Hand-over after the visit to a company that leases robots to hotels and services them there. They want a self-driving delivery robot with one lockable compartment and a powered door. It takes towels, meals and parcels from the front desk to the room and shares lifts with guests. They would take 1,500 a year.

**Load.** 10 kg, including a box 200 mm wide, 240 deep and 240 high. The compartment floor should be at least 500 mm up, so that guests don't stoop.

**Size.** It must turn on the spot inside a 610 mm circle, stand no taller than 1,050 mm and weigh no more than 65 kg empty.

**Travel.** 1.5 m/s on the level, ramps of 12 degrees and sills of 10 mm. It must stop short of open stairs. With the power off it must hold on a ramp, yet staff must be able to push a dead one away.

**Power.** 24 V, seven hours on a charge. Their docks exist: two sprung bars centred 81 mm (minus) and 106 mm (plus) above the floor, 5 A, with an infrared beacon at 170 mm.

**Guests.** Their software is laid out for a 10.1 inch 16:10 touchscreen. A closing door may press a hand with 50 N at most. Once locked, it must resist a 300 N shove and stay locked if power fails. Half a litre spilled in the compartment must not reach the electronics.

**Service.** One technician, at the hotel, must be able to change a drive motor, the battery or the main navigation sensor without taking the upper body off.

**Cost.** About €3,500 to build, parts and labour.

**Our side.** We make sheet-metal equipment with plastic housings. We have no welders to spare, and there is no money for metal-casting tools.

The designer's answer:

## What ramps, sills and stairs ask

I budget 55 kg empty, so 65 kg loaded, or 638 N.

- **Ramp:** 638 × sin 12° = 133 N. On 165 mm tyres that is 133 × 0.0825 / 2 = 5.5 N m a wheel, before rolling drag.
- **Sill:** a drive tyre that carries 215 N needs 215 × 0.0394 = 8.5 N m to start up a 10 mm edge, and about 9.5 as its springs compress.
- **Motor:** a hub motor of 7 N m rated and 14 N m peak covers both. At 3 turns a second it gives 3 × π × 0.165 = 1.56 m/s; I cap it at 1.5.
- **Stairs:** rated torque brakes with 2 × 7 / 0.0825 = 170 N, or 2.6 m/s². It stops from 1.5 m/s in 0.43 m, plus 0.15 m of delay. Two sensors tilted 25 degrees therefore watch the floor 750 mm ahead of the leading castor.

## Fitting it all in a 610 mm circle

| Choice | Taken | Weighed against it | Why that loses |
|---|---|---|---|
| Plan | round | square | inside the circle it is 431 mm across; the tyres alone span 434 |
| Drive | two hub motors, castors fore and aft | geared motors behind the wheels | one 100 mm long reaches in to x = 75; the battery's side is at 85 |
| Wheel mounting | sprung | rigid | at a 12° ramp's foot the castors bridge a hollow of 192 × tan 6° = 20 mm, and the wheels hang |
| Door | turns about the body's axis into the flank | hinged | swings 274 mm out at the guest |
| | | rising | its 263 mm on top of 942 exceeds 1,050 |
| | | sinking | the bay below has 181 mm clear |
| Frame | laser-cut decks on screwed posts | welded or cast tub | no welders, no casting tools |

The cost aim also speaks for two driven wheels with passive castors: there are no steering motors to buy.

## Keeping the body upright and the tyres down

Both twin castors stand on the centre line, so it is mainly the drive wheels that resist leaning sideways. With the centre of gravity about 0.35 m up (an estimate), the loaded body topples with 638 × 0.35 = 223 N m/rad. Four soft coils of 0.6 N/mm, at tyres 196 mm out, give only 2.4 × 196² = 92 N m/rad. Two polyurethane aids of 22 N/mm raise that to about 1,780.

The aids are squeezed by only 5 mm, so they let go early in the 22 mm of droop. If they pushed all the way down, they could tip the body over its leading castor under braking. On a level floor the tyres carry 430 N; after 5 mm of droop, 195 N; at the ramp's foot, 20 mm down, 195 − 15 × 2.4 = 159 N. A damper stands between each pair of guide rods. Four small corner castors ride 7 mm clear of the floor and catch a tip.

Each wheel has a spring-applied brake of 8 N m, more than the ramp's 5.5. A lever under the hem frees it by hand.

## A door that yields, then locks

The door hangs from two 6001 bearings on the top plate, and three rollers guide its foot. A worm gearmotor turns a 20-tooth pinion in a rack of 360 teeth to the circle, so 18:1. It gives 4.5 N m at the door, against about 2 needed (an estimate). Its current is limited to 6 N m, or 6 / 0.189 = 32 N at the door's smallest radius.

The worm locks itself and would trap a hand, so a clutch slips at 0.45 × 18 = 8.1 N m, or 8.1 / 0.189 = 43 N at the door. Set to 0.65 N m, it would let the motor's run-on press with 62 N. The clutch can't stop a thief: 300 N at mid height, 195 mm out, is 58.5 N m. A sprung bolt therefore enters a window in the door's apron, below the sill. It sees 58.5 / 0.1825 = 320 N, or 343 N from a shove at the door's top edge, and is rated for 600. The window's edge, 10 × 3 mm of ABS, then sees 343 / 30 = 11 MPa, against a yield of about 40. Its solenoid needs power only to open. Staff reach a release cord behind the travel face.

A shove at the door's top edge also presses its rollers against the track. Acetal walls of 2.5 mm are estimated to reach their limit near 260 N. Strength in bending grows with the square of the thickness, so the track's 3 mm walls hold to 260 × (3 / 2.5)² = 374 N. They leave 0.8 mm to the clutch. The groove's floor is still 2.5 mm thick and takes the walls' bending too, so the shove test must show that it holds.

## Decks around the scanner's view

The lidar looks out of a slot 33 mm high. No post may stand ahead of it, so the four lower posts stand at y = 10 and −130, behind the slot's back wall, and the decks above overhang forward. Electronics fill the bay below the compartment, which puts its floor 557 mm up. The top plate is aluminium, because steel would put nearly three times its weight up high.

The liner's lip is 33 mm high, for the sake of ramps: when climbing 12°, a 10 mm lip would keep at most 10 × 47 / 2 × 278 mm³ = 0.07 l. Behind this one a spill stands 33 mm deep at the middle and 33 − 68 × tan 12° = 18.5 mm at the ends, which curve back. The mean of the depth squared is 837 mm², so it keeps 837 × 278 / (2 × tan 12°) mm³ = 0.55 l. The liner's front wall steps out only above the lip, so the door's apron passes it as the door is fitted.

## Pieces, materials and processes at 1,500 a year

| Pieces | Material | Process and what it asks |
|---|---|---|
| Bottom plate (8 mm), three decks (3 and 4), battery bridge and stops | mild steel S235 | laser cut, some bent; powder coated; no dies |
| Castor bridges, brackets, motor and lidar plates, rails, stays, axle caps | S235, 2 to 8 mm | laser cut, bent where needed; zinc plated; M3 tapped in 3 mm or more, M4 in 4 |
| Top plate, floor plate, door carrier, screen bracket | aluminium 5052 | laser cut, the last also bent |
| Posts | aluminium 6063-T6 | 20 × 20 profile, sawn, tapped |
| Wheel carriers; door hub | aluminium 6061-T6 | milled; turned |
| Pillars; guide rods, pivot pin, clutch hub | free-cutting steel; stainless 303 | turned |
| Coil springs | spring steel | coiled |
| Shells, skirts, head, door, liner | ABS | injection moulded; draft, even walls, lugs moulded on |
| Light strips, dock window; light band | PC; TPU | moulded |
| Door rack and track; contact block | acetal | moulded; milled |
| Pinion; charging contacts | brass | turned and hobbed; milled and nickel plated |
| Two circuit boards | FR4 | etched |

Thermoformed shells would need cheaper tools, but each would then be trimmed and given glued-on lugs by hand. Motors, castors, dampers, battery, wheel driver, computer, screen, lidar, cameras and door lock are bought.

## Power and moving leads

The mean draw is 61 W, so seven hours take 427 Wh. A 25.6 V, 20 Ah pack holds 512 Wh; 15 Ah would hold 384 and fail. Motor and brake leads hang in free loops beside the carriers. One trunk climbs through 44 mm holes in the two lower decks. A 22 mm riser passes the liner on the side that the door doesn't sweep.

## Built upward, serviced from below and behind

Bottom plate, battery and sprung carriers come first, then the base deck, then the motors from below. Next come the upper electronics, door drive, lock, liner, top plate and door. Shells, head and skirts close it.

To change a motor, the robot is propped up and both skirts come off, to reach its two plugs; four M5 screws then let it drop out. With the rear skirt off, two screws release the lidar. For the battery, the front skirt comes off too, to reach its plugs; unscrewing the rear castor and battery stop, with the robot propped, then lets it slide out.

## Check against the brief

One change called for below isn't in the model that follows yet, and holds up its release: the door-side safety edge.

| Target | Verdict |
|---|---|
| 610 mm circle | met: 553 over the safety edge, as it turns about the wheels' axle, 20 mm off centre |
| 1,050 mm high | met: 942 |
| 65 kg | met: 55 |
| 10 kg; box 200 × 240 × 240 | met in size: 269 deep at that width, through an opening about 258 × 247, with 3 mm to spare under the lamp; load to be tested |
| Floor 500 mm up | met: 557 |
| 1.5 m/s | met: capped at 1.5 |
| 12° ramp | met on torque, 5.5 against 7 N m rated; grip at its foot to be tested |
| 10 mm sill | met on peak torque, 9.5 against 14 N m; from a standstill the tyres also need a grip of 39.4 / 72.5 = 0.54 on its edge; to be tested |
| Stops before stairs | to be tested: 580 of 750 mm used |
| Holds unpowered, can be pushed | met on the slope: 8 against 5.5 N m, hand levers; grip at its foot, where the tyres carry 159 N, to be tested |
| 24 V, seven hours | met with a new pack: 512 / 61 = 8.4 h, with the wheels running a quarter of the time; below 427 / 512 = 83% of its capacity the pack falls short and must be changed; the mean draw is to be measured |
| Dock | met: contacts at 81 (minus) and 106 (plus), fused at 7.5 A for the dock's 5, receiver at 170 |
| Shares lifts | not shown: the head's board has a lift radio; which lifts it must call has to be asked of the buyer |
| Touchscreen | met: 10.1 inch, 1920 × 1200, so 16:10 |
| 50 N closing | met by the sum: 32 N by current limit, and the motor's run-on can press only until the clutch slips, at 0.45 × 18 / 0.189 = 43 N; to be tested, with the clutch's scatter and wear, as a slip at 0.525 N m already gives 50 N |
| 300 N shove, locked | met at the bolt; met by estimate at the door's top edge, where the acetal track's walls hold to about 374 N; to be tested, with the track's floor |
| Stays locked without power | met: a spring throws the bolt, and only the powered solenoid or the cord draws it |
| Half a litre | met by the sum: the 33 mm lip holds back 2.7 l on the level and 0.55 l when climbing 12°; sealing to be tested |
| One-person service | met in that the upper body stays on; reach to the motors' plugs and handling to be tested; 55 kg is too much to prop up alone by hand, so a service kit, still to be specified, must hold a jack that goes under the bottom plate, 40 mm above the floor, and stands that keep the plate 170 mm up, so that a 165 mm wheel comes out below it |
| €3,500 | not costed; hub motors, passive castors and die-free sheet parts serve it, but parts, labour and the moulds' share must be added up before release |

Three more weak spots remain, and the second needs a change before release. Ramps are taken at 0.5 m/s or less, because grip is thin where the aids let go; if the tyres slip there, the coils must press harder. The lidar is blind toward the door, so the robot backs only onto its dock, at 0.1 m/s. It could still press someone there with 170 N at rated torque, or 2 × 14 / 0.0825 = 339 N at peak if the tyres grip, so the door-side skirt needs a safety edge too, clear of the dock's bars and far enough out to yield before the charging contacts meet a leg. That need is missed: how far the edge may stand out has to be worked out from the dock's shape below its bars. The brake levers hang about 24 mm above the floor, which leaves at least 14 over a 10 mm sill.

design.py (build123d, millimetres) builds the pieces and their assembly, and ends with product, the parts list, where each made piece names the folder of its shop programs. Its other words: bodies: what moves as one, the first standing still; joins: how the copies of a body hold; joints: a tree, each at 0 in the pose drawn; loose: taken away before the rest moves; stops: copies that meet at the end of a range; couples: gears, screws, belts and cables; followers: pushed along until they touch; rolls: how it runs on the floor; springs: their two ends; cables: drawn only; order: each copy with the way it comes from, and how far; show: about six seconds of the product at work; along: threaded on before the wire is fixed; bends: pressed aside as the other moves; carries: the load of its use; yearly: how many are made in a year; spec: the ratings, loads, sizes and flows of such a product; aside: pushed off its place meanwhile; drives: what moves each axis; tools: tool points with their payload. Part 1 of 4:

FILE: design.py
"""Hotel delivery robot: a waisted body on two sprung hub motors, with one compartment behind a door that turns about the body's axis."""

from functools import cache
from math import acos, asin, atan, atan2, cos, degrees, hypot, pi, radians, sin, sqrt, tan

from build123d import *

# The door face looks toward -y and the robot travels toward +y. A bearing ("az") is counted about z from the door face toward +x.

# Skin: one figure of revolution
BASE_R, CREASE_Z = 250, 80
HEM_R, HEM_Z = 247, 40
SEAM_Z, BEAD_Z = 265, 247
WAIST_R, WAIST_Z, WAIST_ARC = 206, 545, 2100
SKIN_SPAN = (200, 920)
WALL, SEAM_GAP = 3, 0.5
FOOT_Z, RIM_GAP = 266.5, 1  # the tall shells end clear of skirts and head: they vary by 1.2, and grow by 0.6 when warm
SHELL_PLAY = 2  # their lower screws stand in slots, so much each way
DRAFT, BLEND = 1, 2

# Skirts
CAP_D, CAP_T, CAP_SINK, CAP_Y, CAP_ZS = 14, 1.5, 1.6, 15, (87.5, 162.5, 237.5)
CAP_PAD, CAP_PLAY = 4.5, 0.4  # wall under the caps, and their play
OBLONG, OBLONG_Z, OBLONG_T = (152, 36), 170, 2
PAD_TOP_Z, PAD_TOP_W, PAD_FOOT_W, PAD_CORNER = 121, 86, 104, 12
CONTACT, CONTACT_ZS, CONTACT_Y = (39, 12), (81, 106), -256
EDGE, EDGE_Z, EDGE_AZ, EDGE_LEAD_X = (8, 16), 58, 135, 100  # safety edge round the leading skirt

# Body shells
STRIP_AZ, STRIP_W, STRIP_WING, STRIP_T = 49, 20, 5, 2
STAY, STAY_SET, STAY_KNEE_ZS = (14, 3), 8.3, (410, 555, 700)  # a stay behind each strip, and its middle under the skin
STAY_SCREW_RS, STAY_NOTCH_RS, STAY_TAB = (203, 210.5), (208, 215), 5  # at the base deck and the top plate; in the mid deck and the top plate
TAPE, TAPE_ZS, TAPE_LEAD_Z = (8, 1.6), (276, 836), 385
JAMB_OFF = 19  # from the middle of a light strip
SILL_R, SILL_TOP_Z, SILL_Z, SILL_SLOPE, SILL_CORNER = 189.5, 567, 546, 1.25, 9
HATCH_Z, HATCH_H, HATCH_TOP_W, HATCH_FOOT_W, HATCH_T = 367, 69, 94, 158, 2.5
NOTCH_R, NOTCH_DROP = 20, 7
NOTCH_Y, LEDGE_Z = -203, 382  # the notch is 11 deep. The hatch's ledge ends under the magnets, so a push at the notch tips its top out
PANEL_Y, PANEL_Z = -192, 400  # switch panel behind the hatch
MAGNET_XZ, MAGNET_SEAT, JACK_X, JACK_HOLE, PANEL_T = (44, 390), 6.3, 16, 8.3, 2.5
ROCKERS = {"main": (-14, 400), "release": (0, 420)}
INSET_W, INSET_ZS, INSET_CORNER, INSET_T = 52, (408, 791), 30, 1.5
SLOT_Y, SLOT_ZS, SLOT_CORNER = -40, (277, 310), 8
REAR_SEAM_Y, LAP = 145, 7  # joint to the travel face
SPRUE_HOLE, SPRUE_Z = 8, 560
RIB_ZS = (360, 460, 640, 740)
LUG_W, LUG_Z = 22, 249  # hidden lugs behind the skirts
FRONT_LUG, SIDE_LUG = (70, -197), (200, -64)
FLANK_TAB_YS, TAB_R = (-65, 95), 212
RAIL_Y, RAIL_W, RAIL_LEG, RAIL_SCREW = 196, 130, 26, (55, 18)  # the angles that take the travel face
EYE, EYE_Z, EYE_TILT = (104, 34), 400, 15  # depth camera's window
STAIR_EYE, STAIR_EYE_Z = (26, 14), 338  # the stair sensors' windows
STOP_Z, STOP_Y, STOP_HOLE = 770, 208, 22.4  # stop button's seat
VENT, VENT_ZS = (70, 4), range(440, 477, 9)

# Head: three leaning circles (radius, y of the middle, height on the axis, rise a mm of y)
RIM_FOOT, RIM_TOP, FASCIA = (229, 0, 860, 0.048), (230.5, 0, 873.5, 0.054), (151, -11, 915, 0.2)
HEAD_WALL = 3.4  # measured upright
BROW_R, BROW_AZ, BROW_CORNER = 170.5, 45.8, 22
BAND_RS, BAND_AZ, BAND_SEAT, BAND_PROUD = (207, 226.5), 49, 2.2, 0.8
BAND_GAP = 1.4  # degrees of open groove at each end, where a nail gets under the band
TAPE_RS, TAPE_SEAT, TAPE_HOLE_Y = (219, 225), 4.5, 217.5  # channel for the LED tape
WELL_D, WELL_DRAFT, PLUG_L, PLUG_GRIP = 8.4, 0.7, 10, 0.25  # the head screws' wells, and the band's plugs in them
WINDOW, BEVEL = (225, 146), 2.8  # frames the lit area of a 10.1 inch 16:10 panel
CAMERA_Y, CAMERA_D, CAMERA_Z = 109, 46, 926
GRILLE_RS, GRILLE_YS, GRILLE_D = range(161, 202, 8), range(-60, 61, 5), 2
MIC_Y, MIC_PITCH, PINHOLE_D = -129, 35, 3
PINHOLES = [((k - 1.5) * MIC_PITCH, MIC_Y) for k in range(4)] + [(0, -104), (133, -59)]
HEAD_SCREW_R, HEAD_SCREW_AZS = 213, (60, 100, 155, -155, -100, -60)
SCREEN, SCREEN_BEND_YS, SCREEN_BOSS_X, SCREEN_BOSS_YS = (232, 153, 11), (-88, 70), 85, (-101, 83)
CAMERA_BOSS_X, SPEAKER_BOSS, SPEAKER_Z = 33, (150, 26), 880

# Door
DOOR_SET, DOOR_GAP, DOOR_AZ, DOOR_TRAVEL = 17, 2.5, 46.5, 90
DOOR_ZS, CROWN_SLOPE, CROWN_Z, CROWN_IN_R = (569, 832), 0.5, 857, 132
APRON_R, APRON_Z, FOOT_R, FOOT_T = 181, 520, 195, 4  # the door's foot behind the sill
APRON_AZ, PILE, PILE_ZS = 44.5, 3.5, (557.5, 566.5)  # two pile strips narrow the apron's slot to 1.2
RACK_SCREW_R, RACK_SCREW_AZS, INSERT_HOLE = 189.5, (-34, -12, 12, 34), 4
CARRIER_SCREW_R, CARRIER_SCREW_AZS = 146, (-38, -13, 13, 38)

# Decks: height of the underside and thickness
BOTTOM, BASE_DECK, MID_DECK, DRIVE_DECK, FLOOR_PLATE, TOP_PLATE = (40, 8), (259, 4), (313, 3), (497, 4), (551, 3), (837, 6)
BOTTOM_TOP, BASE_TOP, MID_TOP, DRIVE_TOP, FLOOR_TOP, PLATE_TOP = map(sum, (BOTTOM, BASE_DECK, MID_DECK, DRIVE_DECK, FLOOR_PLATE, TOP_PLATE))

BOTTOM_R, BASE_DECK_R, MID_DECK_R, DRIVE_DECK_R, CORE_R, RING_RS, RING_AZS = 242, 216, 212, 197.5, 176, (206, 221), (47, 143)

# Drive wheels and suspension
TYRE_D, TYRE_W, TRACK, AXLE_Y = 165, 42, 392, -20
AXLE_Z = TYRE_D / 2
TREAD_GROOVES = 45
HUB_X, AXLE_D, AXLE_FLAT = 150, 17, 7
BRAKE, BRAKE_LEVER, LEVER_AT, LEVER_THROW = (92, 22), (62, 10, 2.5), 25, 20  # the hand release hangs under the hem, in degrees from plumb
CARRIER, CARRIER_DROP, SADDLE = (30, 128, 106), 6.5, (62, 48)  # thick, long, high; its underside below the axle; the damper's room
AXLE_CAP, AXLE_SCREW = (44, 8), (8, 14)
ROD_D, ROD_STOP_D, ROD_PITCH, BUSH, BUFFER = 12, 16, 96, (16, 20), (18, 6)
BUMP, DROOP = 10, 22  # at the foot of a 12 degree ramp the wheels lie 20 below the castors
# Each wheel is sprung in two stages, and damped. On a level floor the tyres carry 430 N: 96 of their own weight, 112 from four coil springs
# and 220 from two spring aids, which also hold the body upright with 1800 N m/rad. After 5 mm of droop the aids let go and the tyres carry 195 N.
# So the springs can't tip the body over its leading castor, and the tyres keep their grip when it brakes downhill.
SPRING = {"wire": 1.6, "outer": 24, "active_coils": 10, "free_length": 124}  # 0.6 N/mm, 28 N as fitted
AID, AID_FREE, AID_RATE = (22, 25), 30, 22  # cellular polyurethane on the damper's rod: size as fitted, free length, N/mm
DAMPER, DAMPER_ROD, DAMPER_THREAD, DAMPER_RATE = (22, 100), 8, 10, 800  # N s/m, both ways

# Castors
TWIN_Y, TWIN_D, TWIN_W, TWIN_TRAIL, TWIN_SEAT_Z = 192, 50, 23, 20, 66
TWIN_STEM, TWIN_RACE_D = 12, 34  # a 10 mm sill at speed bends the stem with 42 N m: 250 MPa
CORNER_XY, CORNER_D, CORNER_W, CORNER_TRAIL, CORNER_AXLE_Z = (148, 161), 26, 13, 11, 20
BRIDGE_IN, BRIDGE_TOP, BRIDGE_FOOT, BRIDGE_W, BRIDGE_SCREW = 55, 42, 88, 48, (77, 14)

# Frame
SHEET, HEAVY_SHEET, PLATE = 2, 3, 4  # M3 is tapped in 3 mm and more, M4 in 4 mm
PILLAR_D, PILLAR_XY = 20, (115, 135)
POST, POST_CORE = 20, 4.2  # 20 x 20 slot 6 profile
LOWER_POST_XYS, UPPER_POST_XY = ((95, 10), (65, -130)), (157, 40)
MID_STANDOFF_XYS, FLOOR_STANDOFF_XYS = ((122, 0), (130, -105)), ((110, -60), (90, 100))
TRUNK_XY, TRUNK_D, RISER_R, RISER_AZ, RISER_D = (0, -62), 44, 183, -128, 22
SKIRT_BRACKET_W, SKIRT_BRACKET_SCREW = 44, (176, 12)
TRAY_HOLE, TRAY_NOSE, TRAY_FEET, TRAY_EARS = 4.8, (85, 44), ((170, 60), (75, 170)), ((-150, -17), (0, 31), (150, -17))
LINER_W, LINER_BACK_R, LINER_WALL, LINER_DRAFT = 278, 160, 2.5, 1
LINER_SET, LINER_STEP_Z, LINER_FLARE_Z = 23.5, 593, 815  # its front wall follows the door, 3.5 behind it and 10 from the jambs
LIP_Z = 590  # 33 above the liner's floor; the wall steps out only above it, clear of the apron of the lifted door
LINER_WINDOW, LINER_NOSE, LINER_TOP_Y = (260, 282, 8), (-133, 826), -115  # the window's width below and above, and its corners

# Supply and electronics
BATTERY, BATTERY_ROOM, BATTERY_SCREW, BATTERY_FOOT = (170, 220, 105), 3, (101, 80), 110
BATTERY_PAD, BATTERY_STOP, BATTERY_STOP_SCREW = (140, 34, 6), (150, 26, 45), (55, 133)  # the pads are 9 thick, and squeezed by a third
BOND_XY = (90, -135)
DRIVER, DRIVER_Y, DRIVER_SCREW = (150, 97, 31), 56, (70, 30)
POWER_BOARD, POWER_BOARD_XY, CONTROL_BOARD, CONTROL_BOARD_XY, BOARD_T, BOARD_EDGE = (150, 90), (0, -55), (80, 100), (122, -60), 1.6, 5
POWER_PLUGS = {
    "battery": (-58, -28), "driver": (-58, 28), "contacts": (-4, -37), "jack": (12, -37), "switch": (28, -37), "release": (46, -37),
    "left brake": (-29, 38), "right brake": (-21, 38), "stop": (-8, 38), "controller": (15, 38), "computer": (42, 38), "head": (54, 38),
}
CONTROL_PLUGS = {
    "supply": (-15, 43), "door motor": (15, 43), "left strip": (-14, -44), "right strip": (0, -44), "band": (14, -44),
    "driver": (-34, 33), "battery": (-34, 21), "computer": (-34, 9), "dock": (-34, -5), "left stair": (-34, -18), "left drop": (-34, -28),
    "shut": (34, 33), "open": (34, 25), "edge": (34, 17), "fan": (34, 6), "lamp": (34, -5), "right stair": (34, -18), "right drop": (34, -28),
    "lock": (-22, -27.5),
}
FUSE_XY, FUSE_PEG = (-37, -28), 2.4
STANDOFF_H, STANDOFF_D = 8, 4.2
COMPUTER, COMPUTER_Y, COMPUTER_SCREW = (130, 110, 43), 55, (72, 35)
TABLET, TABLET_Y = (100, 70), 30
LIDAR_Y, LIDAR_BASE, LIDAR_SCREW, LIDAR_H = 115, 56, 27, 21
LIDAR_Z, LIDAR_WINDOW, LIDAR_PLATE, LIDAR_PLATE_SCREW = BASE_DECK[0], (68, 76), (106, 84), 45
DROP_XY, DROP_SCREW, DROP_WINDOW = (115, -190), 16, (20, 12)  # two look straight down on the door side, 170 before the drive wheels as it backs
STAIR_XY, STAIR_TILT, STAIR_RISE = (80, 152), 25, 38  # two look at the floor 750 ahead of the leading castor; it stops from 1.5 m/s in 430, and 150 of delay
STAIR_BRACKET_W, STAIR_FOOT_SCREW = 44, (12, 137)
BLOCK, BLOCK_BACK_Y, BLOCK_SCREW, CONTACT_SEAT, CONTACT_SCREW = (66, 16, 44), -224, 26, 2, 12
CONTACT_BRACKET_W, CONTACT_FOOT_SCREW, TERMINAL_HOLE, DOCK_SCREW = 96, (30, -208), 9, 28
TERMINAL_POST_L, TERMINAL = 20, (11, 0.8)
EYE_FOOT_Y, EYE_FOOT_SCREW, EYE_SCREW, EYE_RISE = 150, (20, 134), 22.5, 92
FAN, FAN_Y, FAN_Z, FAN_SCREW, FAN_FOOT_SCREW = (60, 15), 172, 456, 25, (20, 154)
LAMP_Y, LAMP_LEAD_X = 60, -50

# Door drive
MODULE, PINION_TEETH, RACK_TEETH, BACKLASH, PINION_AZ = 1, 20, 360, 0.2, 45
RACK_R, PINION_R = MODULE * RACK_TEETH / 2, MODULE * PINION_TEETH / 2
RACK_AZ, RACK_H = 48, 8
MOTOR_SHAFT, MOTOR_SHAFT_L, MOTOR_FLAT, MOTOR_SCREWS = 6, 15, 2.5, ((9, 9), (-24, 9))  # 370 worm gearbox: M3 on 33 x 18
# A slip clutch carries the pinion: three disc springs press it onto its hub with 210 N, and the nut is set so that it slips at 0.45 N m.
# The motor's current is limited to 32 N at the door's edge; until it is shut and locked, a hand pushes it back with 43 N, with or without power.
CLUTCH_HUB, CLUTCH_D, CLUTCH_THREAD, CLUTCH_L, CLUTCH_BORE_L = (14, 12), 10, 8, 34, 10
DISC, DISC_H, DISCS = (8.2, 16, 0.6), 0.91, 3  # DIN 2093 B 16, 1.05 high when free
MOTOR_WINDOW, MOTOR_CLAMP, MESH_SETTING = (-33, 14, 14), (-4, 24), 1  # the motor's plate slides 1 each way to set the mesh
ROLLER_D, ROLLER_R, ROLLER_AZS = 13, 187.5, (-43, 0, 43)
TRACK_SIDE = 3  # the groove's side walls: they take the rollers' push when the locked door is shoved at its top
TRACK_WALL, TRACK_H, TRACK_PLAY, TRACK_SCREW_R, TRACK_SCREW_AZS = 2.5, 9.5, 0.2, 171, (-80, -45, -15, 15, 45, 80)
TRACK_SLIP = 0.6  # the two middle screws place the track; the others stand in slots along its arc, so much each way
SWITCH_R, SWITCH_Z, SWITCH_GAP, SWITCH_SCREW = 186, 513, 1.5, (4.75, 7.5)
SWITCH_PRESS, SWITCH_STROKE = 1.5, 2.5  # it trips at 0.5, which leaves 1 each way
PIVOT_SHOULDER, BEARING, HUB_D, HUB_FLANGE_D, HUB_SCREW_PCD = 5, (12, 28, 8), 36, 60, 48  # 6001 bearings

# Door lock: at shut, a spring throws its bolt through a window in the door's apron. Its solenoid draws the bolt, or a cord behind the travel face
LOCK, LOCK_Y, LOCK_AXIS, LOCK_SCREW_X = (30, 54, 28), -146, 14, 9  # the case; its middle; the bolt above its base
BOLT, BOLT_Z, BOLT_OUT, BOLT_STROKE, BOLT_BEVEL, BOLT_PLAY = 10, 533, 15, 10, 9, 2  # square, and its play all round in the window
BOLT_TAIL, BOLT_EYE = (5, 12), 8  # the tail behind the case, and its eye for the cord
LOCK_BRACKET_TOP, LOCK_BRACKET_FOOT, LOCK_BRACKET_W, LOCK_FOOT_SCREW_X = 24, 59, 40, 51
LOCK_PIN, LOCK_PIN_Y, LOCK_PIN_PLAY = (5, 8), -12, 0.3  # two dowels place the bracket, and two pegs the lock, each ahead of a screw


SIDES = (-1, 1)
ON_BASE = (Align.CENTER, Align.CENTER, Align.MIN)
UNDER = (Align.CENTER, Align.CENTER, Align.MAX)
FAR = 600
CLEAR = {2: 2.4, 3: 3.4, 4: 4.5, 5: 5.5, 6: 6.6, 8: 9}  # ISO 273 medium


def polar(r, az):
    return r * sin(radians(az)), -r * cos(radians(az))


def corners(x, y):
    return [(sx * x, sy * y) for sx in SIDES for sy in SIDES]


def pair(x, y):
    return [(sx * x, y) for sx in SIDES]


def radial(az):
    """The upright plane through the body's axis whose x runs outward at this bearing and whose y is up."""
    out = Vector(*polar(1, az), 0)
    return Plane((0, 0, 0), x_dir=out, z_dir=out.cross(Vector(0, 0, 1)))


def level(z):
    return Plane.XY.offset(z)


def front(y):
    """The plane at y with coordinates (x, z); it looks toward -y."""
    return Plane.XZ.offset(-y)


def flank(x):
    """The plane at x with coordinates (y, z); it looks toward +x."""
    return Plane.YZ.offset(x)


def leaning(ring, drop=0):
    _, y, z, rise = ring
    return Plane((0, y, z + rise * y - drop), x_dir=(1, 0, 0), z_dir=(0, -rise, 1))


def waist_r(z):
    return WAIST_R + WAIST_ARC - sqrt(WAIST_ARC**2 - (z - WAIST_Z) ** 2)


def on_skin(point):
    return abs(hypot(point.X, point.Y) - waist_r(point.Z)) < 0.05


SKIRT_LEAN = (BASE_R - waist_r(SEAM_Z)) / (SEAM_Z - CREASE_Z)
DOOR_TOP_R = waist_r(DOOR_ZS[1]) - DOOR_SET
FOOT_RISE = (FOOT_R - APRON_R) * tan(radians(DRAFT))
FASCIA_COS = cos(atan(FASCIA[3]))


def skirt_r(z):
    return BASE_R - SKIRT_LEAN * (z - CREASE_Z)


def hem_r(z):
    return HEM_R + (BASE_R - HEM_R) * (z - HEM_Z) / (CREASE_Z - HEM_Z)


def crown_z(r):
    return DOOR_ZS[1] + 1 + CROWN_SLOPE * (DOOR_TOP_R - r)


def screen_back_z(y):
    return FASCIA[2] + FASCIA[3] * y - HEAD_WALL - SCREEN[2] / FASCIA_COS


def cap_seat(sx, y, z, depth=0):
    """The plane of a skirt screw, so far under the skin; it looks outward."""
    plane = Plane((sx * skirt_r(z), y, z), x_dir=(0, 1, 0), z_dir=(sx, 0, SKIRT_LEAN))
    return plane.offset(-depth)


def turned(outline, start=180, sweep=360):
    """A closed outline of (r, z) revolved about z from the bearing start."""
    with BuildPart() as body:
        with BuildSketch(radial(start)):
            Polygon(*outline, align=None)
        revolve(axis=Axis.Z, revolution_arc=sweep)
    return body.part


def tube(inner_r, outer_r, z0, z1, start=180, sweep=360):
    return turned([(inner_r, z0), (outer_r, z0), (outer_r, z1), (inner_r, z1)], start, sweep)


def prism(plane, outline, depth, taper=0):
    """An outline (a sketch or its corners) pushed out of the plane."""
    with BuildPart() as body:
        with BuildSketch(plane):
            add(outline) if isinstance(outline, Sketch) else Polygon(*outline, align=None)
        extrude(amount=abs(depth), dir=plane.z_dir * (1 if depth > 0 else -1), taper=taper)
    return body.part


def block(xs, ys, zs):
    return Solid.make_box(*(max(v) - min(v) for v in (xs, ys, zs)), Plane((min(xs), min(ys), min(zs))))


def peg(plane, d, length, draft=0):
    """A round peg that stands on the plane and widens by its draft."""
    if not draft:
        return Solid.make_cylinder(d / 2, length, plane)
    return Solid.make_cone(d / 2, d / 2 + length * tan(radians(draft)), length, plane)


def upward(x, y, z):
    return Plane((x, y, z))


def toward(point, way):
    return Plane(point, z_dir=way)


def stadium(size, z, grow=0):
    with BuildSketch() as outline:
        with Locations((0, z)):
            SlotOverall(size[0] + 2 * grow, size[1] + 2 * grow)
    return outline.sketch


def upright_slot(plane, d, depth):
    """A shell's lower screw hole."""
    with BuildSketch() as outline:
        SlotCenterToCenter(2 * SHELL_PLAY, d, rotation=90)
    return prism(plane, outline.sketch, depth)


@cache
def skin(depth=0, z0=SKIN_SPAN[0], z1=SKIN_SPAN[1], facing=0):
    """All that lies more than depth inside the waisted skin."""
    with BuildPart() as body:
        with BuildSketch(radial(facing + 180)):
            with BuildLine():
                arc = ThreePointArc(*[(waist_r(z) - depth, z) for z in (z0, (z0 + z1) / 2, z1)])
                Polyline(arc @ 1, (0, z1), (0, z0), arc @ 0)
            make_face()
        revolve(axis=Axis.Z)
    return body.part


def layer(outer, inner, zs, facing=0):
    """The part of the skin between two depths and two heights."""
    with BuildPart() as body:
        add(skin(outer, *zs, facing))
        add(skin(inner, facing=facing), mode=Mode.SUBTRACT)
    return body.part


def between_strips(off):
    """The door face's wedge, ending so far from the middle of each light strip."""
    apex, (x, y) = -off / sin(radians(STRIP_AZ)), polar(FAR / 2, STRIP_AZ)
    return prism(Plane.XY, [(0, apex), (-x, apex + y), (0, -FAR), (x, apex + y)], 2 * FAR)


def lug_plan(place, start, height):
    """The room of a lug from start outward, widening by its draft."""
    half = [(LUG_W / 2 + out * tan(radians(DRAFT)), -out) for out in (start, 80)]
    return prism(Plane(place.origin, x_dir=place.x_dir), half + [(-x, y) for x, y in half[::-1]], height)


def hanging_lug(place, foot_z, root_z):
    """An L-shaped lug: place is the middle of its back at the height 0, with z pointing out to the shell."""
    reach = 45
    rise = reach * tan(radians(DRAFT))
    side = Plane(place.origin + place.x_dir * LUG_W, x_dir=place.z_dir, z_dir=-place.x_dir)
    return prism(side, [(0, foot_z), (WALL, foot_z), (WALL, root_z), (reach, root_z + rise), (reach, root_z + rise + WALL), (0, root_z + WALL)], 2 * LUG_W) & lug_plan(place, 0, 2 * FAR)


def top_tab(x, y, az):
    """A tab that lies on the top plate and runs out to the shell at this bearing."""
    out = Vector(*polar(1, az), 0)
    plane = Plane(Vector(x, y, PLATE_TOP + WALL / 2 + 0.2) + out * 22, x_dir=(-out.Y, out.X, 0), z_dir=-out)
    with BuildPart() as tab:
        with BuildSketch(plane):
            Rectangle(LUG_W, WALL + 0.6)
        extrude(amount=30, taper=0.6)
        add(peg(upward(x, y, PLATE_TOP - 1), CLEAR[4], 8), mode=Mode.SUBTRACT)
    return tab.part


LUG_ROOT_Z = FOOT_Z - SEAM_GAP / 2
FRONT_LUGS = [Plane((x, y, 0), x_dir=(1, 0, 0), z_dir=(0, -1, 0)) for x, y in pair(*FRONT_LUG)]
LEFT_LUG = Plane((-SIDE_LUG[0], SIDE_LUG[1], 0), x_dir=(0, -1, 0), z_dir=(-1, 0, 0))
FLANK_TABS = [(sqrt(TAB_R**2 - y**2), y) for y in FLANK_TAB_YS]
COVER_SCREWS = [xz for z in (MID_TOP + RAIL_SCREW[1], TOP_PLATE[0] - RAIL_SCREW[1]) for xz in pair(RAIL_SCREW[0], z)]
COVER_WELLS = list(zip(COVER_SCREWS, [WELL_D + 2 * SHELL_PLAY] * 2 + [WELL_D] * 2))
TRAY_FOOT_XYS = [xy for foot in TRAY_FEET for xy in pair(*foot)]


# ---------------------------------------------------------------- skirts
@cache
def skirt_cone(depth=0, facing=0, z0=0, z1=SEAM_Z + 40):
    return turned([(0, z0), (hem_r(z0) - depth, z0), (BASE_R - depth, CREASE_Z), (skirt_r(z1) - depth, z1), (0, z1)], facing + 180)


def contact_pad(depth=0):
    """The upright pad of the charging contacts, which grows out of the skirt's crease."""
    with BuildSketch() as outline:
        top, foot = PAD_TOP_W / 2 - depth, PAD_FOOT_W / 2 - depth
        Polygon((-foot, CREASE_Z), (foot, CREASE_Z), (top, PAD_TOP_Z - depth), (-top, PAD_TOP_Z - depth), align=None)
        fillet(outline.vertices().group_by(Axis.Y)[-1], PAD_CORNER - depth)
    with BuildPart() as pad:
        add(prism(front(-BASE_R - 1), outline.sketch, -20, taper=-25))
        add(tube(0, BASE_R - depth, CREASE_Z, OBLONG_Z), mode=Mode.INTERSECT)
        if not depth:
            face = pad.faces().filter_by(GeomType.CYLINDER).sort_by(SortBy.AREA)[-1]
            fillet([e for e in face.edges() if e.center().Z > CREASE_Z + 1], 2 * BLEND)
    return pad.part


@cache
def skirt_form(facing):
    """The skirt as a solid, with the groove under its top edge; the door side has the pad and the oblong's rebate."""
    with BuildPart() as form:
        add(skirt_cone(0, facing))
        r = skirt_r(BEAD_Z)
        add(turned([(r - 0.6, BEAD_Z), (r + 2, BEAD_Z - 1.6), (r + 2, BEAD_Z + 2.2)], facing + 180), mode=Mode.SUBTRACT)
        if facing == 0:
            add(contact_pad())
            add(prism(front(-200), stadium(OBLONG, OBLONG_Z), 60) - skirt_cone(OBLONG_T), mode=Mode.SUBTRACT)
    return form.part


def cap_pocket(seat, reach=5):
    """A cap's recess and the countersunk hole under it."""
    with BuildPart() as pocket:
        with BuildSketch(Plane(seat.origin, x_dir=seat.x_dir, z_dir=-seat.y_dir)):
            Polygon((0, reach), (CAP_D / 2, reach), (CAP_D / 2, -CAP_SINK), (CLEAR[4], -CAP_SINK), (CLEAR[4] / 2, -CAP_SINK - CLEAR[4] / 2), (CLEAR[4] / 2, -CAP_PAD - 0.2), (0, -CAP_PAD - 0.2), align=None)
        revolve(axis=Axis(seat.origin, seat.z_dir))
    return pocket.part


def skirt_half(facing):
    sy = 1 if facing else -1
    with BuildPart() as half:
        add(skirt_form(facing))
        add(block((-FAR, FAR), (sy * SEAM_GAP / 2, sy * FAR), (HEM_Z, SEAM_Z - SEAM_GAP / 2)), mode=Mode.INTERSECT)
        with BuildPart(mode=Mode.SUBTRACT):
            add(skirt_cone(WALL, facing))
            if facing == 0:
                add(contact_pad(WALL))
                add(prism(front(-200), stadium(OBLONG, OBLONG_Z, 2), 60) - skirt_cone(OBLONG_T + 2), mode=Mode.SUBTRACT)
            for sx in SIDES:  # flats that bear on the skirt brackets
                for z in CAP_ZS:
                    seat = cap_seat(sx, sy * SKIRT_BRACKET_W / 2, z, CAP_PAD).rotated((0, 0, sx * sy * 0.6))
                    add(prism(seat, [(-40, -8), (40, -8), (40, 8), (-40, 8)], 8), mode=Mode.SUBTRACT)
        for sx in SIDES:
            for z in CAP_ZS:
                add(cap_pocket(cap_seat(sx, sy * CAP_Y, z)), mode=Mode.SUBTRACT)
    return half.part


@cache
def make_front_skirt():
    with BuildPart() as skirt:
        add(skirt_half(0))
        add(prism(front(-200), stadium(OBLONG, OBLONG_Z, -8), 60), mode=Mode.SUBTRACT)
        for z in CONTACT_ZS:
            add(prism(front(-200), stadium(CONTACT, z, 0.6), 60), mode=Mode.SUBTRACT)
    return skirt.part


@cache
def make_rear_skirt():
    with BuildPart() as skirt:
        add(skirt_half(180))
        add(peg(toward((EDGE_LEAD_X, 200, EDGE_Z), (0, 1, 0)), 8, 60, -DRAFT), mode=Mode.SUBTRACT)  # for the safety edge's plug
    return skirt.part


@cache
def make_dock_window():
    """White to the eye and clear to the dock's infrared."""
    with BuildPart() as window:
        add(prism(front(-200), stadium(OBLONG, OBLONG_Z, -0.6), 60))
        add(skirt_cone(0), mode=Mode.INTERSECT)
        add(skirt_cone(OBLONG_T - 0.1), mode=Mode.SUBTRACT)
    return window.part


@cache
def make_screw_cap():
    """Cut from self-adhesive sheet."""
    with BuildPart() as cap:
        Cylinder((CAP_D - CAP_PLAY) / 2, CAP_T, align=ON_BASE)
    return cap.part


# ---------------------------------------------------------------- body shells
def recess(grow=0):
    """The door's recess between the jambs, above the sloping sill."""
    out = BASE_R - 20
    r, z = SILL_R - grow, SILL_Z - grow / 3
    with BuildPart() as room:
        add(turned([(out, z - SILL_SLOPE * (out - r)), (out + 30, SILL_Z), (out + 30, SKIN_SPAN[1] + 10), (150, SKIN_SPAN[1] + 10), (150, SILL_TOP_Z), (r, SILL_TOP_Z), (r, z)]))
        add(between_strips(JAMB_OFF - grow), mode=Mode.INTERSECT)
        slopes = [e for e in room.edges() if SILL_Z - 50 < e.center().Z < SILL_Z - 10 and abs(e.center().X) > 100 and hypot(e.center().X, e.center().Y) < out - 5]
        fillet(slopes, SILL_CORNER + grow)
    return room.part


def hatch_outline(grow=0):
    with BuildSketch() as outline:
        Polygon((-HATCH_FOOT_W / 2, HATCH_Z), (HATCH_FOOT_W / 2, HATCH_Z), (HATCH_TOP_W / 2, HATCH_Z + HATCH_H), (-HATCH_TOP_W / 2, HATCH_Z + HATCH_H), align=None)
        offset(amount=grow, kind=Kind.INTERSECTION)
        fillet(outline.vertices().group_by(Axis.Y)[0], max(12 + grow, 4))
        fillet(outline.vertices().group_by(Axis.Y)[-1], max(5 + grow, 3))
    return outline.sketch


def finger_notch(grow=0):
    return peg(toward((0, NOTCH_Y + grow, HATCH_Z - NOTCH_DROP + NOTCH_R), (0, -1, 0)), 2 * (NOTCH_R + grow), 30, DRAFT)


def hatch_well(grow=0):
    """The room behind the hatch, down to the switch panel."""
    depth = -220 - PANEL_Y - grow
    with BuildPart() as well:
        add(prism(front(-220), hatch_outline(grow - 0.2), depth, taper=DRAFT))
        add(prism(flank(-FAR / 2), [(-220, LEDGE_Z + grow), (-180, LEDGE_Z + grow - 1), (-180, FAR), (-220, FAR)], FAR), mode=Mode.SUBTRACT)
        add(prism(front(-220), hatch_outline(grow - 4), depth, taper=3))
    return well.part


@cache
def door_face_form():
    with BuildPart() as form:
        add(skin())
        add(recess(), mode=Mode.SUBTRACT)
        fillet([e for e in form.edges() if on_skin(e @ 0.5) and (e @ 0.5).Y < 0 and SKIN_SPAN[0] + 1 < (e @ 0.5).Z < SKIN_SPAN[1] - 1], BLEND)
        add(prism(front(-180), hatch_outline(), 60) - skin(HATCH_T), mode=Mode.SUBTRACT)
        add(finger_notch(), mode=Mode.SUBTRACT)
        add(hatch_well(), mode=Mode.SUBTRACT)
        for x, z in pair(*MAGNET_XZ):
            add(peg(toward((x, PANEL_Y + 3, z), (0, -1, 0)), MAGNET_SEAT, 4), mode=Mode.SUBTRACT)
    return form.part


def trim_to_rim():
    """All above the foot of the head's rim, and the seam under it."""
    return prism(leaning(RIM_FOOT, RIM_GAP), [(-FAR, -FAR), (FAR, -FAR), (FAR, FAR), (-FAR, FAR)], 100)


@cache
def make_door_face_shell():
    with BuildPart() as shell:
        add(door_face_form())
        add(between_strips(STRIP_W / 2 + 0.2), mode=Mode.INTERSECT)
        add(block((-FAR, FAR), (-FAR, FAR), (0, FOOT_Z)), mode=Mode.SUBTRACT)
        add(trim_to_rim(), mode=Mode.SUBTRACT)
        with BuildPart(mode=Mode.SUBTRACT):
            add(skin(WALL))
            add(recess(WALL), mode=Mode.SUBTRACT)
            add(prism(front(-180), hatch_outline(2), 60) - skin(HATCH_T + 2), mode=Mode.SUBTRACT)
            add(finger_notch(PANEL_T), mode=Mode.SUBTRACT)
            add(hatch_well(PANEL_T), mode=Mode.SUBTRACT)
            for x, z in pair(*MAGNET_XZ):
                add(peg(toward((x, PANEL_Y + 4.5, z), (0, -1, 0)), 9.5, 3), mode=Mode.SUBTRACT)
        add(skin(DOOR_SET - DOOR_GAP, SILL_TOP_Z), mode=Mode.SUBTRACT)  # the door's way
        for x, z in ROCKERS.values():
            add(block((x - 9.6, x + 9.6), (PANEL_Y - 1, PANEL_Y + 4), (z - 6.45, z + 6.45)), mode=Mode.SUBTRACT)  # 19 x 13 rocker switch
        add(peg(toward((JACK_X, PANEL_Y - 1, PANEL_Z), (0, 1, 0)), JACK_HOLE, 5), mode=Mode.SUBTRACT)  # M8 charging socket
        for place in FRONT_LUGS:
            add(hanging_lug(place, LUG_Z - 8, LUG_ROOT_Z) & skin(1))
            add(upright_slot(place.shift_origin(place.origin + Vector(0, 0, LUG_Z)), CLEAR[4], WALL), mode=Mode.SUBTRACT)
    return shell.part


@cache
def make_hatch():
    with BuildPart() as hatch:
        add(prism(front(-180), hatch_outline(-0.8), 60))
        add(layer(0, HATCH_T - 0.1, (HATCH_Z - 10, HATCH_Z + HATCH_H + 10)), mode=Mode.INTERSECT)
        for x, z in pair(*MAGNET_XZ):
            seat = toward((x, PANEL_Y, z), (0, -1, 0))
            add(peg(seat, 9.2, 20, DRAFT) & skin(1))
            add(peg(seat, 4.6, 20, -DRAFT) & skin(HATCH_T - 0.3), mode=Mode.SUBTRACT)
            add(peg(seat, MAGNET_SEAT, 3), mode=Mode.SUBTRACT)
    return hatch.part


def inset_outline(grow=0):
    with BuildSketch() as outline:
        with Locations((0, sum(INSET_ZS) / 2)):
            Rectangle(INSET_W + 2 * grow, INSET_ZS[1] - INSET_ZS[0] + 2 * grow)
        fore, aft = (side.sort_by(Axis.Y) for side in outline.vertices().group_by(Axis.X))
        fillet([fore[1], aft[0]], INSET_CORNER + grow)
        fillet([v for v in outline.vertices() if any(v.distance_to(sharp) < 0.01 for sharp in (fore[0], aft[1]))], 1.5 + grow)
    return outline.sketch


@cache
def flank_form():
    with BuildPart() as form:
        add(skin(facing=-90))
        add(prism(flank(-180), inset_outline(), -60) - skin(INSET_T, facing=-90), mode=Mode.SUBTRACT)
        add(rear_sector() - skin(WALL + 0.3, facing=-90), mode=Mode.SUBTRACT)
    return form.part


def rear_sector(gap=0):
    """What lies beyond the flanks' rear edges, which lean 1 degree for draft."""
    lean = (FAR - 165) * tan(radians(DRAFT))
    y = REAR_SEAM_Y + gap
    return prism(level(SKIN_SPAN[0] - 10), [(-FAR, y - lean), (0, y + 165 * tan(radians(DRAFT))), (FAR, y - lean), (FAR, FAR), (-FAR, FAR)], 2 * FAR)


@cache
def make_left_flank():
    with BuildSketch() as slot:
        Polygon((SLOT_Y, SLOT_ZS[0]), (0, SLOT_ZS[0]), (0, 0), (FAR, 0), (FAR, SLOT_ZS[1]), (SLOT_Y, SLOT_ZS[1]), align=None)
        fillet(slot.vertices().group_by(Axis.X)[0].sort_by(Axis.Y)[-1], SLOT_CORNER)
    with BuildPart() as shell:
        add(flank_form())
        add(block((-FAR, -100), (-FAR, REAR_SEAM_Y + LAP), (FOOT_Z, FAR * 2)), mode=Mode.INTERSECT)
        add(between_strips(-STRIP_W / 2 - 0.2), mode=Mode.SUBTRACT)
        add(trim_to_rim(), mode=Mode.SUBTRACT)
        with BuildPart(mode=Mode.SUBTRACT):
            add(skin(WALL, facing=-90))
            add(prism(flank(-180), inset_outline(2), -60) - skin(WALL + INSET_T - 0.5, facing=-90), mode=Mode.SUBTRACT)
            add(block((-FAR, 0), (REAR_SEAM_Y - 4, FAR), (0, 2 * FAR)) - skin(WALL + 1.8, facing=-90), mode=Mode.SUBTRACT)
        add(prism(Plane.YZ, slot.sketch, -FAR), mode=Mode.SUBTRACT)
        add(peg(toward((-WAIST_R + 8, 0, SPRUE_Z), (-1, 0, 0)), SPRUE_HOLE, 12), mode=Mode.SUBTRACT)  # the sprue is drilled out under the inset
        for z in RIB_ZS:
            r = waist_r(z) - WALL
            add(turned([(r - 6, z - 0.6), (r + 0.5, z - 0.9), (r + 0.5, z + 0.9), (r - 6, z + 0.6)], -125, 68))
        for x, y in FLANK_TABS:
            add(top_tab(-x, y, -90) & skin(1, facing=-90))
        add(hanging_lug(LEFT_LUG, LUG_Z - 8, LUG_ROOT_Z) & skin(1, facing=-90))
        add(upright_slot(LEFT_LUG.shift_origin(LEFT_LUG.origin + Vector(0, 0, LUG_Z)), CLEAR[4], WALL), mode=Mode.SUBTRACT)
    return shell.part


def mirrored(shape):
    with BuildPart() as twin:
        add(shape)
        mirror(about=Plane.YZ, mode=Mode.REPLACE)
    return twin.part


@cache
def make_right_flank():
    return mirrored(make_left_flank())


@cache
def make_left_inset():
    with BuildPart() as inset:
        add(prism(flank(-180), inset_outline(-0.5), -60))
        add(layer(0, INSET_T - 0.1, (INSET_ZS[0] - 10, INSET_ZS[1] + 10), -90), mode=Mode.INTERSECT)
    return inset.part


@cache
def make_right_inset():
    return mirrored(make_left_inset())


@cache
def travel_face_form():
    with BuildPart() as form:
        add(skin(facing=180))
        add(peg(toward((0, STOP_Y, STOP_Z), (0, 1, 0)), 54, 20, 20), mode=Mode.SUBTRACT)
        for (x, z), d in COVER_WELLS:
            add(peg(toward((x, RAIL_Y + WALL, z), (0, 1, 0)), d + 0.6, 30, DRAFT), mode=Mode.SUBTRACT)
    return form.part


@cache
def make_travel_face_shell():
    """The service cover: it comes off by itself, with four screws."""
    with BuildPart() as shell:
        add(travel_face_form())
        add(rear_sector(SEAM_GAP), mode=Mode.INTERSECT)
        add(block((-FAR, FAR), (-FAR, FAR), (0, SLOT_ZS[1])), mode=Mode.SUBTRACT)
        add(trim_to_rim(), mode=Mode.SUBTRACT)
        with BuildPart(mode=Mode.SUBTRACT):
            add(skin(WALL, facing=180))
            add(peg(toward((0, STOP_Y - WALL, STOP_Z), (0, 1, 0)), 58, 20, 20), mode=Mode.SUBTRACT)
            for (x, z), d in COVER_WELLS:
                add(peg(toward((x, RAIL_Y, z), (0, 1, 0)), d + 4.6, 30, DRAFT), mode=Mode.SUBTRACT)
        add(peg(toward((0, STOP_Y - 5, STOP_Z), (0, 1, 0)), STOP_HOLE, 10), mode=Mode.SUBTRACT)  # IEC 60947-5-1, 22 mm
        for size, z in [(EYE, EYE_Z)] + [(VENT, z) for z in VENT_ZS]:
            add(prism(front(160), stadium(size, z), -80), mode=Mode.SUBTRACT)
        for x, _ in pair(*STAIR_XY):
            add(prism(front(160).shift_origin((x, 160, 0)), stadium(STAIR_EYE, STAIR_EYE_Z), -80), mode=Mode.SUBTRACT)
        for x, z in COVER_SCREWS[:2]:
            add(upright_slot(front(RAIL_Y).shift_origin((x, RAIL_Y, z)), CLEAR[4] + 0.3, -WALL), mode=Mode.SUBTRACT)
        for x, z in COVER_SCREWS[2:]:
            add(peg(toward((x, RAIL_Y, z), (0, 1, 0)), CLEAR[4] + 0.3, WALL), mode=Mode.SUBTRACT)
    return shell.part


STRIP_ZS = (FOOT_Z, RIM_FOOT[2] - RIM_FOOT[3] * RIM_FOOT[0] * cos(radians(STRIP_AZ - 4)) - RIM_GAP)


def strip_slab(half_width):
    return block((-half_width, half_width), (-FAR, -100), (0, 2 * FAR))


@cache
def strip_form():
    with BuildPart() as form:
        add(skin() & strip_slab(STRIP_W / 2))
        add(skin(WALL + 0.1))
    return form.part


@cache
def make_light_strip():
    """A hat section: its wings lie behind the shells on both sides."""
    with BuildPart() as strip:
        add(strip_form())
        add(block((-STRIP_W / 2 - STRIP_WING, STRIP_W / 2 + STRIP_WING), (-FAR, -100), STRIP_ZS), mode=Mode.INTERSECT)
        add(skin(WALL + STRIP_T), mode=Mode.SUBTRACT)
        add(skin(STRIP_T + 0.4) & strip_slab(STRIP_W / 2 - STRIP_T - 0.4), mode=Mode.SUBTRACT)
    return strip.part


def slot_plan(back=0):
    """The lidar's field of view ahead of the slot's back wall."""
    x, y = TRAY_NOSE
    return [(-FAR, SLOT_Y - back), (-WAIST_R, SLOT_Y - back), (-x, y - back), (x, y - back), (WAIST_R, SLOT_Y - back), (FAR, SLOT_Y - back), (FAR, FAR), (-FAR, FAR)]


@cache
def slot_tray_form():
    with BuildPart() as form:
        add(skin(0, FOOT_Z, SLOT_ZS[0]) & block((-FAR, FAR), (SEAM_GAP, FAR), SKIN_SPAN))
        add(skin(WALL + 0.5, SLOT_ZS[0] - WALL, SLOT_ZS[0]))
        add(prism(Plane.XY, slot_plan(WALL), FAR), mode=Mode.INTERSECT)
        for x, y in TRAY_EARS:
            add(peg(upward(x, y, SLOT_ZS[0] - WALL), 24, WALL))
    return form.part


@cache
def make_slot_tray():
    """Floor and back wall of the lidar slot."""
    height = MID_DECK[0] - 0.5 - SLOT_ZS[0]
    with BuildPart() as tray:
        add(slot_tray_form())
        add(skin(WALL, z1=SLOT_ZS[0] - WALL), mode=Mode.SUBTRACT)
        with BuildPart():
            add(prism(level(SLOT_ZS[0]), slot_plan(WALL), height, taper=DRAFT))
            add(prism(level(SLOT_ZS[0] + height), slot_plan(0.7), -height, taper=DRAFT), mode=Mode.SUBTRACT)
            add(skin(WALL + 0.5), mode=Mode.INTERSECT)
        add(peg(upward(0, LIDAR_Y, SEAM_Z), LIDAR_BASE + 3, 20), mode=Mode.SUBTRACT)
        for x, y in TRAY_FOOT_XYS + list(TRAY_EARS):
            add(peg(upward(x, y, BASE_TOP), 8, SLOT_ZS[0] - WALL - BASE_TOP, DRAFT))
            add(peg(upward(x, y, BASE_TOP), TRAY_HOLE, SLOT_ZS[0] - BASE_TOP - (0 if (x, y) in TRAY_EARS else WALL), -0.6), mode=Mode.SUBTRACT)
    return tray.part


# ---------------------------------------------------------------- head
def ring_loft(rings, drop=0):
    with BuildPart() as body:
        for ring in rings:
            with BuildSketch(leaning(ring, drop)), Locations(Rot(0, 0, -90)):
                Circle(ring[0])
        loft(ruled=True)
    return body.part


@cache
def dome(drop=0):
    """All that lies more than drop under the head's top."""
    return ring_loft([(RIM_TOP[0], 0, 800, RIM_TOP[3]), RIM_TOP, FASCIA], drop)


def brow_notch(grow=0):
    """The cut-back over the door, with draft."""
    with BuildSketch() as plan:
        Polygon((0, 0), polar(FAR / 2, -BROW_AZ), (0, -FAR), polar(FAR / 2, BROW_AZ), align=None)
        Circle(BROW_R, mode=Mode.SUBTRACT)
        fillet(plan.vertices().group_by(Axis.Y)[-1], BROW_CORNER)
        if grow:
            offset(amount=grow)
    return prism(level(900), plan.sketch, -80, taper=DRAFT)


@cache
def head_form():
    """The head as a solid, with its edges blended, on the apron that drops behind the door's crown."""
    with BuildPart() as form:
        add(ring_loft([RIM_FOOT, RIM_TOP, FASCIA]))
        fillet(form.edges().sort_by(Axis.Z)[-1], 3 * BLEND)
        add(brow_notch(), mode=Mode.SUBTRACT)
        notch, top, foot = brow_notch().shell(), dome().shell(), leaning(RIM_FOOT)
        on_top = [e for e in form.edges() if top.distance_to(e @ 0.5) < 0.01 and foot.to_local_coords(e @ 0.5).Z > 1]
        rim = [e for e in on_top if abs(leaning(RIM_TOP).to_local_coords(e @ 0.5).Z) < 0.01]
        fillet(rim + [e for e in on_top if notch.distance_to(e @ 0.5) < 0.01 and e not in rim], BLEND)
        add(tube(0, DOOR_TOP_R + DOOR_GAP, DOOR_ZS[1], RIM_FOOT[2] + 12) - brow_notch())
    return form.part


def band_arc(inner_r, outer_r, az=BAND_AZ):
    return tube(inner_r, outer_r, 820, 960, az, 360 - 2 * az)


def head_pockets():
    """What is sunk into the head from outside."""
    with BuildPart() as sunk:
        add(band_arc(*BAND_RS) - dome(BAND_SEAT))
        add(band_arc(*TAPE_RS, BAND_AZ + 0.2) - dome(TAPE_SEAT))
        for az in HEAD_SCREW_AZS:
            add(peg(upward(*polar(HEAD_SCREW_R, az), PLATE_TOP + WALL), WELL_D, 70, WELL_DRAFT))
        add(peg(upward(0, CAMERA_Y, CAMERA_Z), CAMERA_D - 1, 25, 2))
        with BuildSketch(leaning(FASCIA).offset(1)):
            RectangleRounded(WINDOW[0] + 2, WINDOW[1] + 2, 4.5)
        extrude(amount=-BEVEL - 1, taper=45)
    return sunk.part


HEAD_BOSSES = (
    [(x, y, screen_back_z(bend)) for y, bend in zip(SCREEN_BOSS_YS, SCREEN_BEND_YS) for x, _ in pair(SCREEN_BOSS_X, 0)]
    + [(x, y, CAMERA_Z) for x, y in pair(CAMERA_BOSS_X, CAMERA_Y)]
    + [(x, y, SPEAKER_Z) for x, y in corners(*SPEAKER_BOSS)]
)
GRILLE = [(sx * sqrt(r * r - y * y), y) for sx in SIDES for r in GRILLE_RS for y in GRILLE_YS]

@cache
def make_head_cover():
    with BuildPart() as head:
        add(head_form())
        with BuildPart(mode=Mode.SUBTRACT):
            add(dome(HEAD_WALL))
            add(turned([(0, 810), (RIM_FOOT[0] - 2.2, 810), (RIM_FOOT[0] - 4.2, 960), (0, 960)]), mode=Mode.INTERSECT)
            add(brow_notch(WALL), mode=Mode.SUBTRACT)
            add(band_arc(BAND_RS[0] - 2.5, BASE_R, BAND_AZ - 0.7) - dome(BAND_SEAT + WALL), mode=Mode.SUBTRACT)
            add(band_arc(TAPE_RS[0] - 2.5, BASE_R, BAND_AZ - 0.5) - dome(TAPE_SEAT + WALL), mode=Mode.SUBTRACT)
            add(peg(upward(0, CAMERA_Y, CAMERA_Z), CAMERA_D + 4, 25, 2), mode=Mode.SUBTRACT)
            for az in HEAD_SCREW_AZS:
                add(peg(upward(*polar(HEAD_SCREW_R, az), PLATE_TOP), WELL_D + 4.2, 70, WELL_DRAFT), mode=Mode.SUBTRACT)
            for x, y, z in HEAD_BOSSES:
                add(peg(upward(x, y, z), 6.2, 50, DRAFT), mode=Mode.SUBTRACT)
        r = DOOR_TOP_R + 2 * DOOR_GAP
        add(turned([(0, 800), (r, 800), (r, crown_z(r) + DOOR_GAP), (150, crown_z(150) + DOOR_GAP), (0, crown_z(150) + DOOR_GAP)]), mode=Mode.SUBTRACT)  # the crown's way
        add(head_pockets(), mode=Mode.SUBTRACT)
        with BuildSketch(leaning(FASCIA)):
            RectangleRounded(WINDOW[0] - 2 * BEVEL, WINDOW[1] - 2 * BEVEL, 3.5 - BEVEL)
        extrude(amount=-2 * WALL, mode=Mode.SUBTRACT)
        with BuildSketch(level(PLATE_TOP)):
            with Locations([polar(HEAD_SCREW_R, az) for az in HEAD_SCREW_AZS]):
                Circle(CLEAR[4] / 2)
        extrude(amount=WALL, mode=Mode.SUBTRACT)
        add(peg(upward(0, TAPE_HOLE_Y, RIM_TOP[2]), SPRUE_HOLE, 40), mode=Mode.SUBTRACT)  # the drilled-out sprue lets the tape's lead through
        for x, y, z in HEAD_BOSSES:
            add(peg(upward(x, y, z), 2.4, 9.5, -0.5), mode=Mode.SUBTRACT)
        with BuildSketch(level(RIM_TOP[2])):
            with Locations(GRILLE), Locations(Rot(0, 0, 90)):
                Circle(GRILLE_D / 2)
            with Locations(PINHOLES):
                Circle(PINHOLE_D / 2)
        extrude(amount=60, mode=Mode.SUBTRACT)
    return head.part


def band_plug(x, y):
    """A hollow plug under the light band, with a ring that grips a screw's well."""
    seat = max(point.Z for point, _ in dome(BAND_SEAT).find_intersection_points(Axis((x, y, 0), (0, 0, 1))))
    tip = seat - PLUG_L
    well = WELL_D / 2 + (tip + 3 - PLATE_TOP - WALL) * tan(radians(WELL_DRAFT))
    ring_r, bore = well + PLUG_GRIP / 2, 2.5
    outline = [(bore, tip), (well - 0.5, tip), (ring_r, tip + 1.5), (ring_r, tip + 4.5), (well, tip + 5.5), (well, seat + 4), (bore - 0.2, seat + 4)]
    return Pos(x, y) * turned(outline) & dome(BAND_SEAT - 0.6)


@cache
def make_light_band():
    """Soft and translucent; it peels off to bare the head's screws."""
    with BuildPart() as band:
        add(band_arc(BAND_RS[0] + 0.4, BAND_RS[1] - 0.4, BAND_AZ + BAND_GAP))
        add(dome(-BAND_PROUD), mode=Mode.INTERSECT)
        add(dome(BAND_SEAT - 0.1), mode=Mode.SUBTRACT)
        for az in HEAD_SCREW_AZS:
            add(band_plug(*polar(HEAD_SCREW_R, az)))
    return band.part


# ---------------------------------------------------------------- door
def door_outline(outside_only=False):
    """The door's section: skin, a step behind the sill, and the foot that takes the rack."""
    (z0, z1), rise = DOOR_ZS, FOOT_RISE
    with BuildSketch() as section:
        with BuildLine():
            outer = ThreePointArc(*[(waist_r(z) - DOOR_SET, z) for z in (z0, (z0 + z1) / 2, z1)])
            Polyline(outer @ 0, (APRON_R + WALL, z0 - 0.2), (APRON_R + WALL, APRON_Z + FOOT_T + 2 * rise), (FOOT_R, APRON_Z + FOOT_T + rise), (FOOT_R, APRON_Z + rise), (APRON_R, APRON_Z))
            if outside_only:
                Polyline((APRON_R, APRON_Z), (APRON_R, APRON_Z - 60), (0, APRON_Z - 60), (0, z1 + 60), (DOOR_TOP_R, z1 + 60), outer @ 1)
            else:
                inner = ThreePointArc(*[(waist_r(z) - DOOR_SET - WALL, z) for z in (z0 + WALL, (z0 + z1) / 2, z1)])
                Polyline((APRON_R, APRON_Z), (APRON_R, z0 + WALL - 0.2), inner @ 0)
                Line(inner @ 1, outer @ 1)
        make_face()
    return section.sketch


@cache
def make_door():
    with BuildPart() as door:
        with BuildSketch(radial(-DOOR_AZ)):
            add(door_outline())
        revolve(axis=Axis.Z, revolution_arc=2 * DOOR_AZ)
        for start in (APRON_AZ, -APRON_AZ - 5):  # the apron ends 2 degrees short of the door's edges; it passes in front of the liner's lip as the door is lifted in
            add(tube(APRON_R - 1, APRON_R + 5, APRON_Z + FOOT_T + 2, DOOR_ZS[0] + 2 * WALL, start, 5), mode=Mode.SUBTRACT)
        for az in RACK_SCREW_AZS:
            add(peg(upward(*polar(RACK_SCREW_R, az), APRON_Z - 1), INSERT_HOLE, FOOT_T + 2), mode=Mode.SUBTRACT)  # M3 heat-set inserts
        with BuildSketch(front(1 - APRON_R)), Locations((0, BOLT_Z)):  # takes the lock's bolt, below the sill
            RectangleRounded(BOLT + 2 * BOLT_PLAY, BOLT + 2 * BOLT_PLAY, BOLT_PLAY)
        extrude(amount=WALL + 2, taper=DRAFT, mode=Mode.SUBTRACT)
    return door.part


def crown_outline():
    z1, r = DOOR_ZS[1], DOOR_TOP_R - WALL - 0.1
    knee, lip_z = DOOR_TOP_R - (CROWN_Z - crown_z(DOOR_TOP_R)) / CROWN_SLOPE, z1 - 12
    lip_r = waist_r(lip_z) - DOOR_SET - WALL - 0.1
    top = [(DOOR_TOP_R, z1), (DOOR_TOP_R, crown_z(DOOR_TOP_R)), (knee, CROWN_Z), (CROWN_IN_R, CROWN_Z)]
    return top + [(CROWN_IN_R, CROWN_Z - WALL), (knee - 0.7, CROWN_Z - WALL), (lip_r - 1.8, crown_z(lip_r - 1.8) - HEAD_WALL), (lip_r - 1.5, lip_z), (lip_r, lip_z), (r, z1)]


def crown_pilots():
    return [peg(upward(*polar(CARRIER_SCREW_R, az), CROWN_Z - 11), 2.7, 11, 0.5) for az in CARRIER_SCREW_AZS]


@cache
def make_door_crown():
    """Hangs the door from its carrier; its lip is cemented into the door's top."""
    with BuildPart() as crown:
        add(turned(crown_outline(), -DOOR_AZ, 2 * DOOR_AZ))
        for az in CARRIER_SCREW_AZS:
            add(peg(upward(*polar(CARRIER_SCREW_R, az), CROWN_Z - 11), 7, 9, DRAFT))
        add(crown_pilots(), mode=Mode.SUBTRACT)
    return crown.part


# ---------------------------------------------------------------- places
ROD_X = HUB_X - CARRIER[0] / 2
RODS = [(sx * ROD_X, AXLE_Y + sy * ROD_PITCH / 2) for sx in SIDES for sy in SIDES]
DAMPERS = pair(ROD_X, AXLE_Y)
PILLARS = corners(*PILLAR_XY)
LOWER_POSTS = [xy for post in LOWER_POST_XYS for xy in pair(*post)]
UPPER_POSTS = corners(*UPPER_POST_XY)
MID_STANDOFFS = [xy for one in MID_STANDOFF_XYS for xy in pair(*one)]
FLOOR_STANDOFFS = [xy for one in FLOOR_STANDOFF_XYS for xy in pair(*one)]
RISER_XY = polar(RISER_R, RISER_AZ)
CARRIER_TOP = AXLE_Z - CARRIER_DROP + CARRIER[2]
SADDLE_Z, AXLE_CAP_Z = CARRIER_TOP - SADDLE[1], AXLE_Z - AXLE_FLAT - AXLE_CAP[1]
SHELF_Z = BOTTOM_TOP + BATTERY[2] + BATTERY_ROOM
SHELF_TOP = SHELF_Z + HEAVY_SHEET
BLOCK_Z = sum(CONTACT_ZS) / 2
PINION_XY = polar(RACK_R - PINION_R, PINION_AZ)
PINION_Z = APRON_Z - RACK_H - 0.5 - CLUTCH_HUB[1]
HUB_Z = PLATE_TOP + PIVOT_SHOULDER
HUB_SCREWS = corners(*[HUB_SCREW_PCD / 2 / sqrt(2)] * 2)
BUFFER_AZ = ROLLER_AZS[-1] + 2 * degrees(asin(ROLLER_D / 2 / ROLLER_R))
TRACK_PLACE = Rot(0, 0, DOOR_TRAVEL / 2)
MOTOR_Z = DRIVE_DECK[0] - HEAVY_SHEET
MOTOR_PLACE = Location((*PINION_XY, MOTOR_Z), (0, 0, PINION_AZ - 90))
LOCK_Z = BOLT_Z - LOCK_AXIS
LOCK_PLACE = Location((0, LOCK_Y, LOCK_Z))
SCREEN_BACK = leaning(FASCIA, HEAD_WALL + SCREEN[2] / FASCIA_COS)
EYE_BACK = Plane((0, EYE_FOOT_Y, MID_TOP + SHEET / 2), x_dir=(-1, 0, 0), z_dir=(0, cos(radians(EYE_TILT)), -sin(radians(EYE_TILT))))
STAIR_FACE = Plane((0, STAIR_XY[1], MID_TOP + HEAVY_SHEET / 2), x_dir=(-1, 0, 0), z_dir=(0, cos(radians(STAIR_TILT)), -sin(radians(STAIR_TILT))))


def about(centre, offsets):
    return [(centre[0] + x, centre[1] + y) for x, y in offsets]


def board_holes(size):
    return corners(size[0] / 2 - BOARD_EDGE, size[1] / 2 - BOARD_EDGE)


def placed(location, points):
    return [tuple((location * Pos(*p)).position)[:2] for p in points]


def switch_place(side):
    """An end switch in the track's own frame: x runs along the radius, y from the switch's face toward the rack."""
    return Rot(0, 0, side * (RACK_AZ + DOOR_TRAVEL / 2)) * Location((side * SWITCH_GAP, -SWITCH_R, SWITCH_Z), (0, 0, side * 90))


BRIDGE_SCREWS = [xy for sy in SIDES for xy in about((0, sy * TWIN_Y), corners(*BRIDGE_SCREW))]
DROP_SCREWS = [xy for drop in pair(*DROP_XY) for xy in about(drop, pair(DROP_SCREW, 0))]
LIDAR_SCREWS = about((0, LIDAR_Y), corners(LIDAR_SCREW, LIDAR_SCREW))
LIDAR_PLATE_SCREWS = pair(LIDAR_PLATE_SCREW, LIDAR_Y)
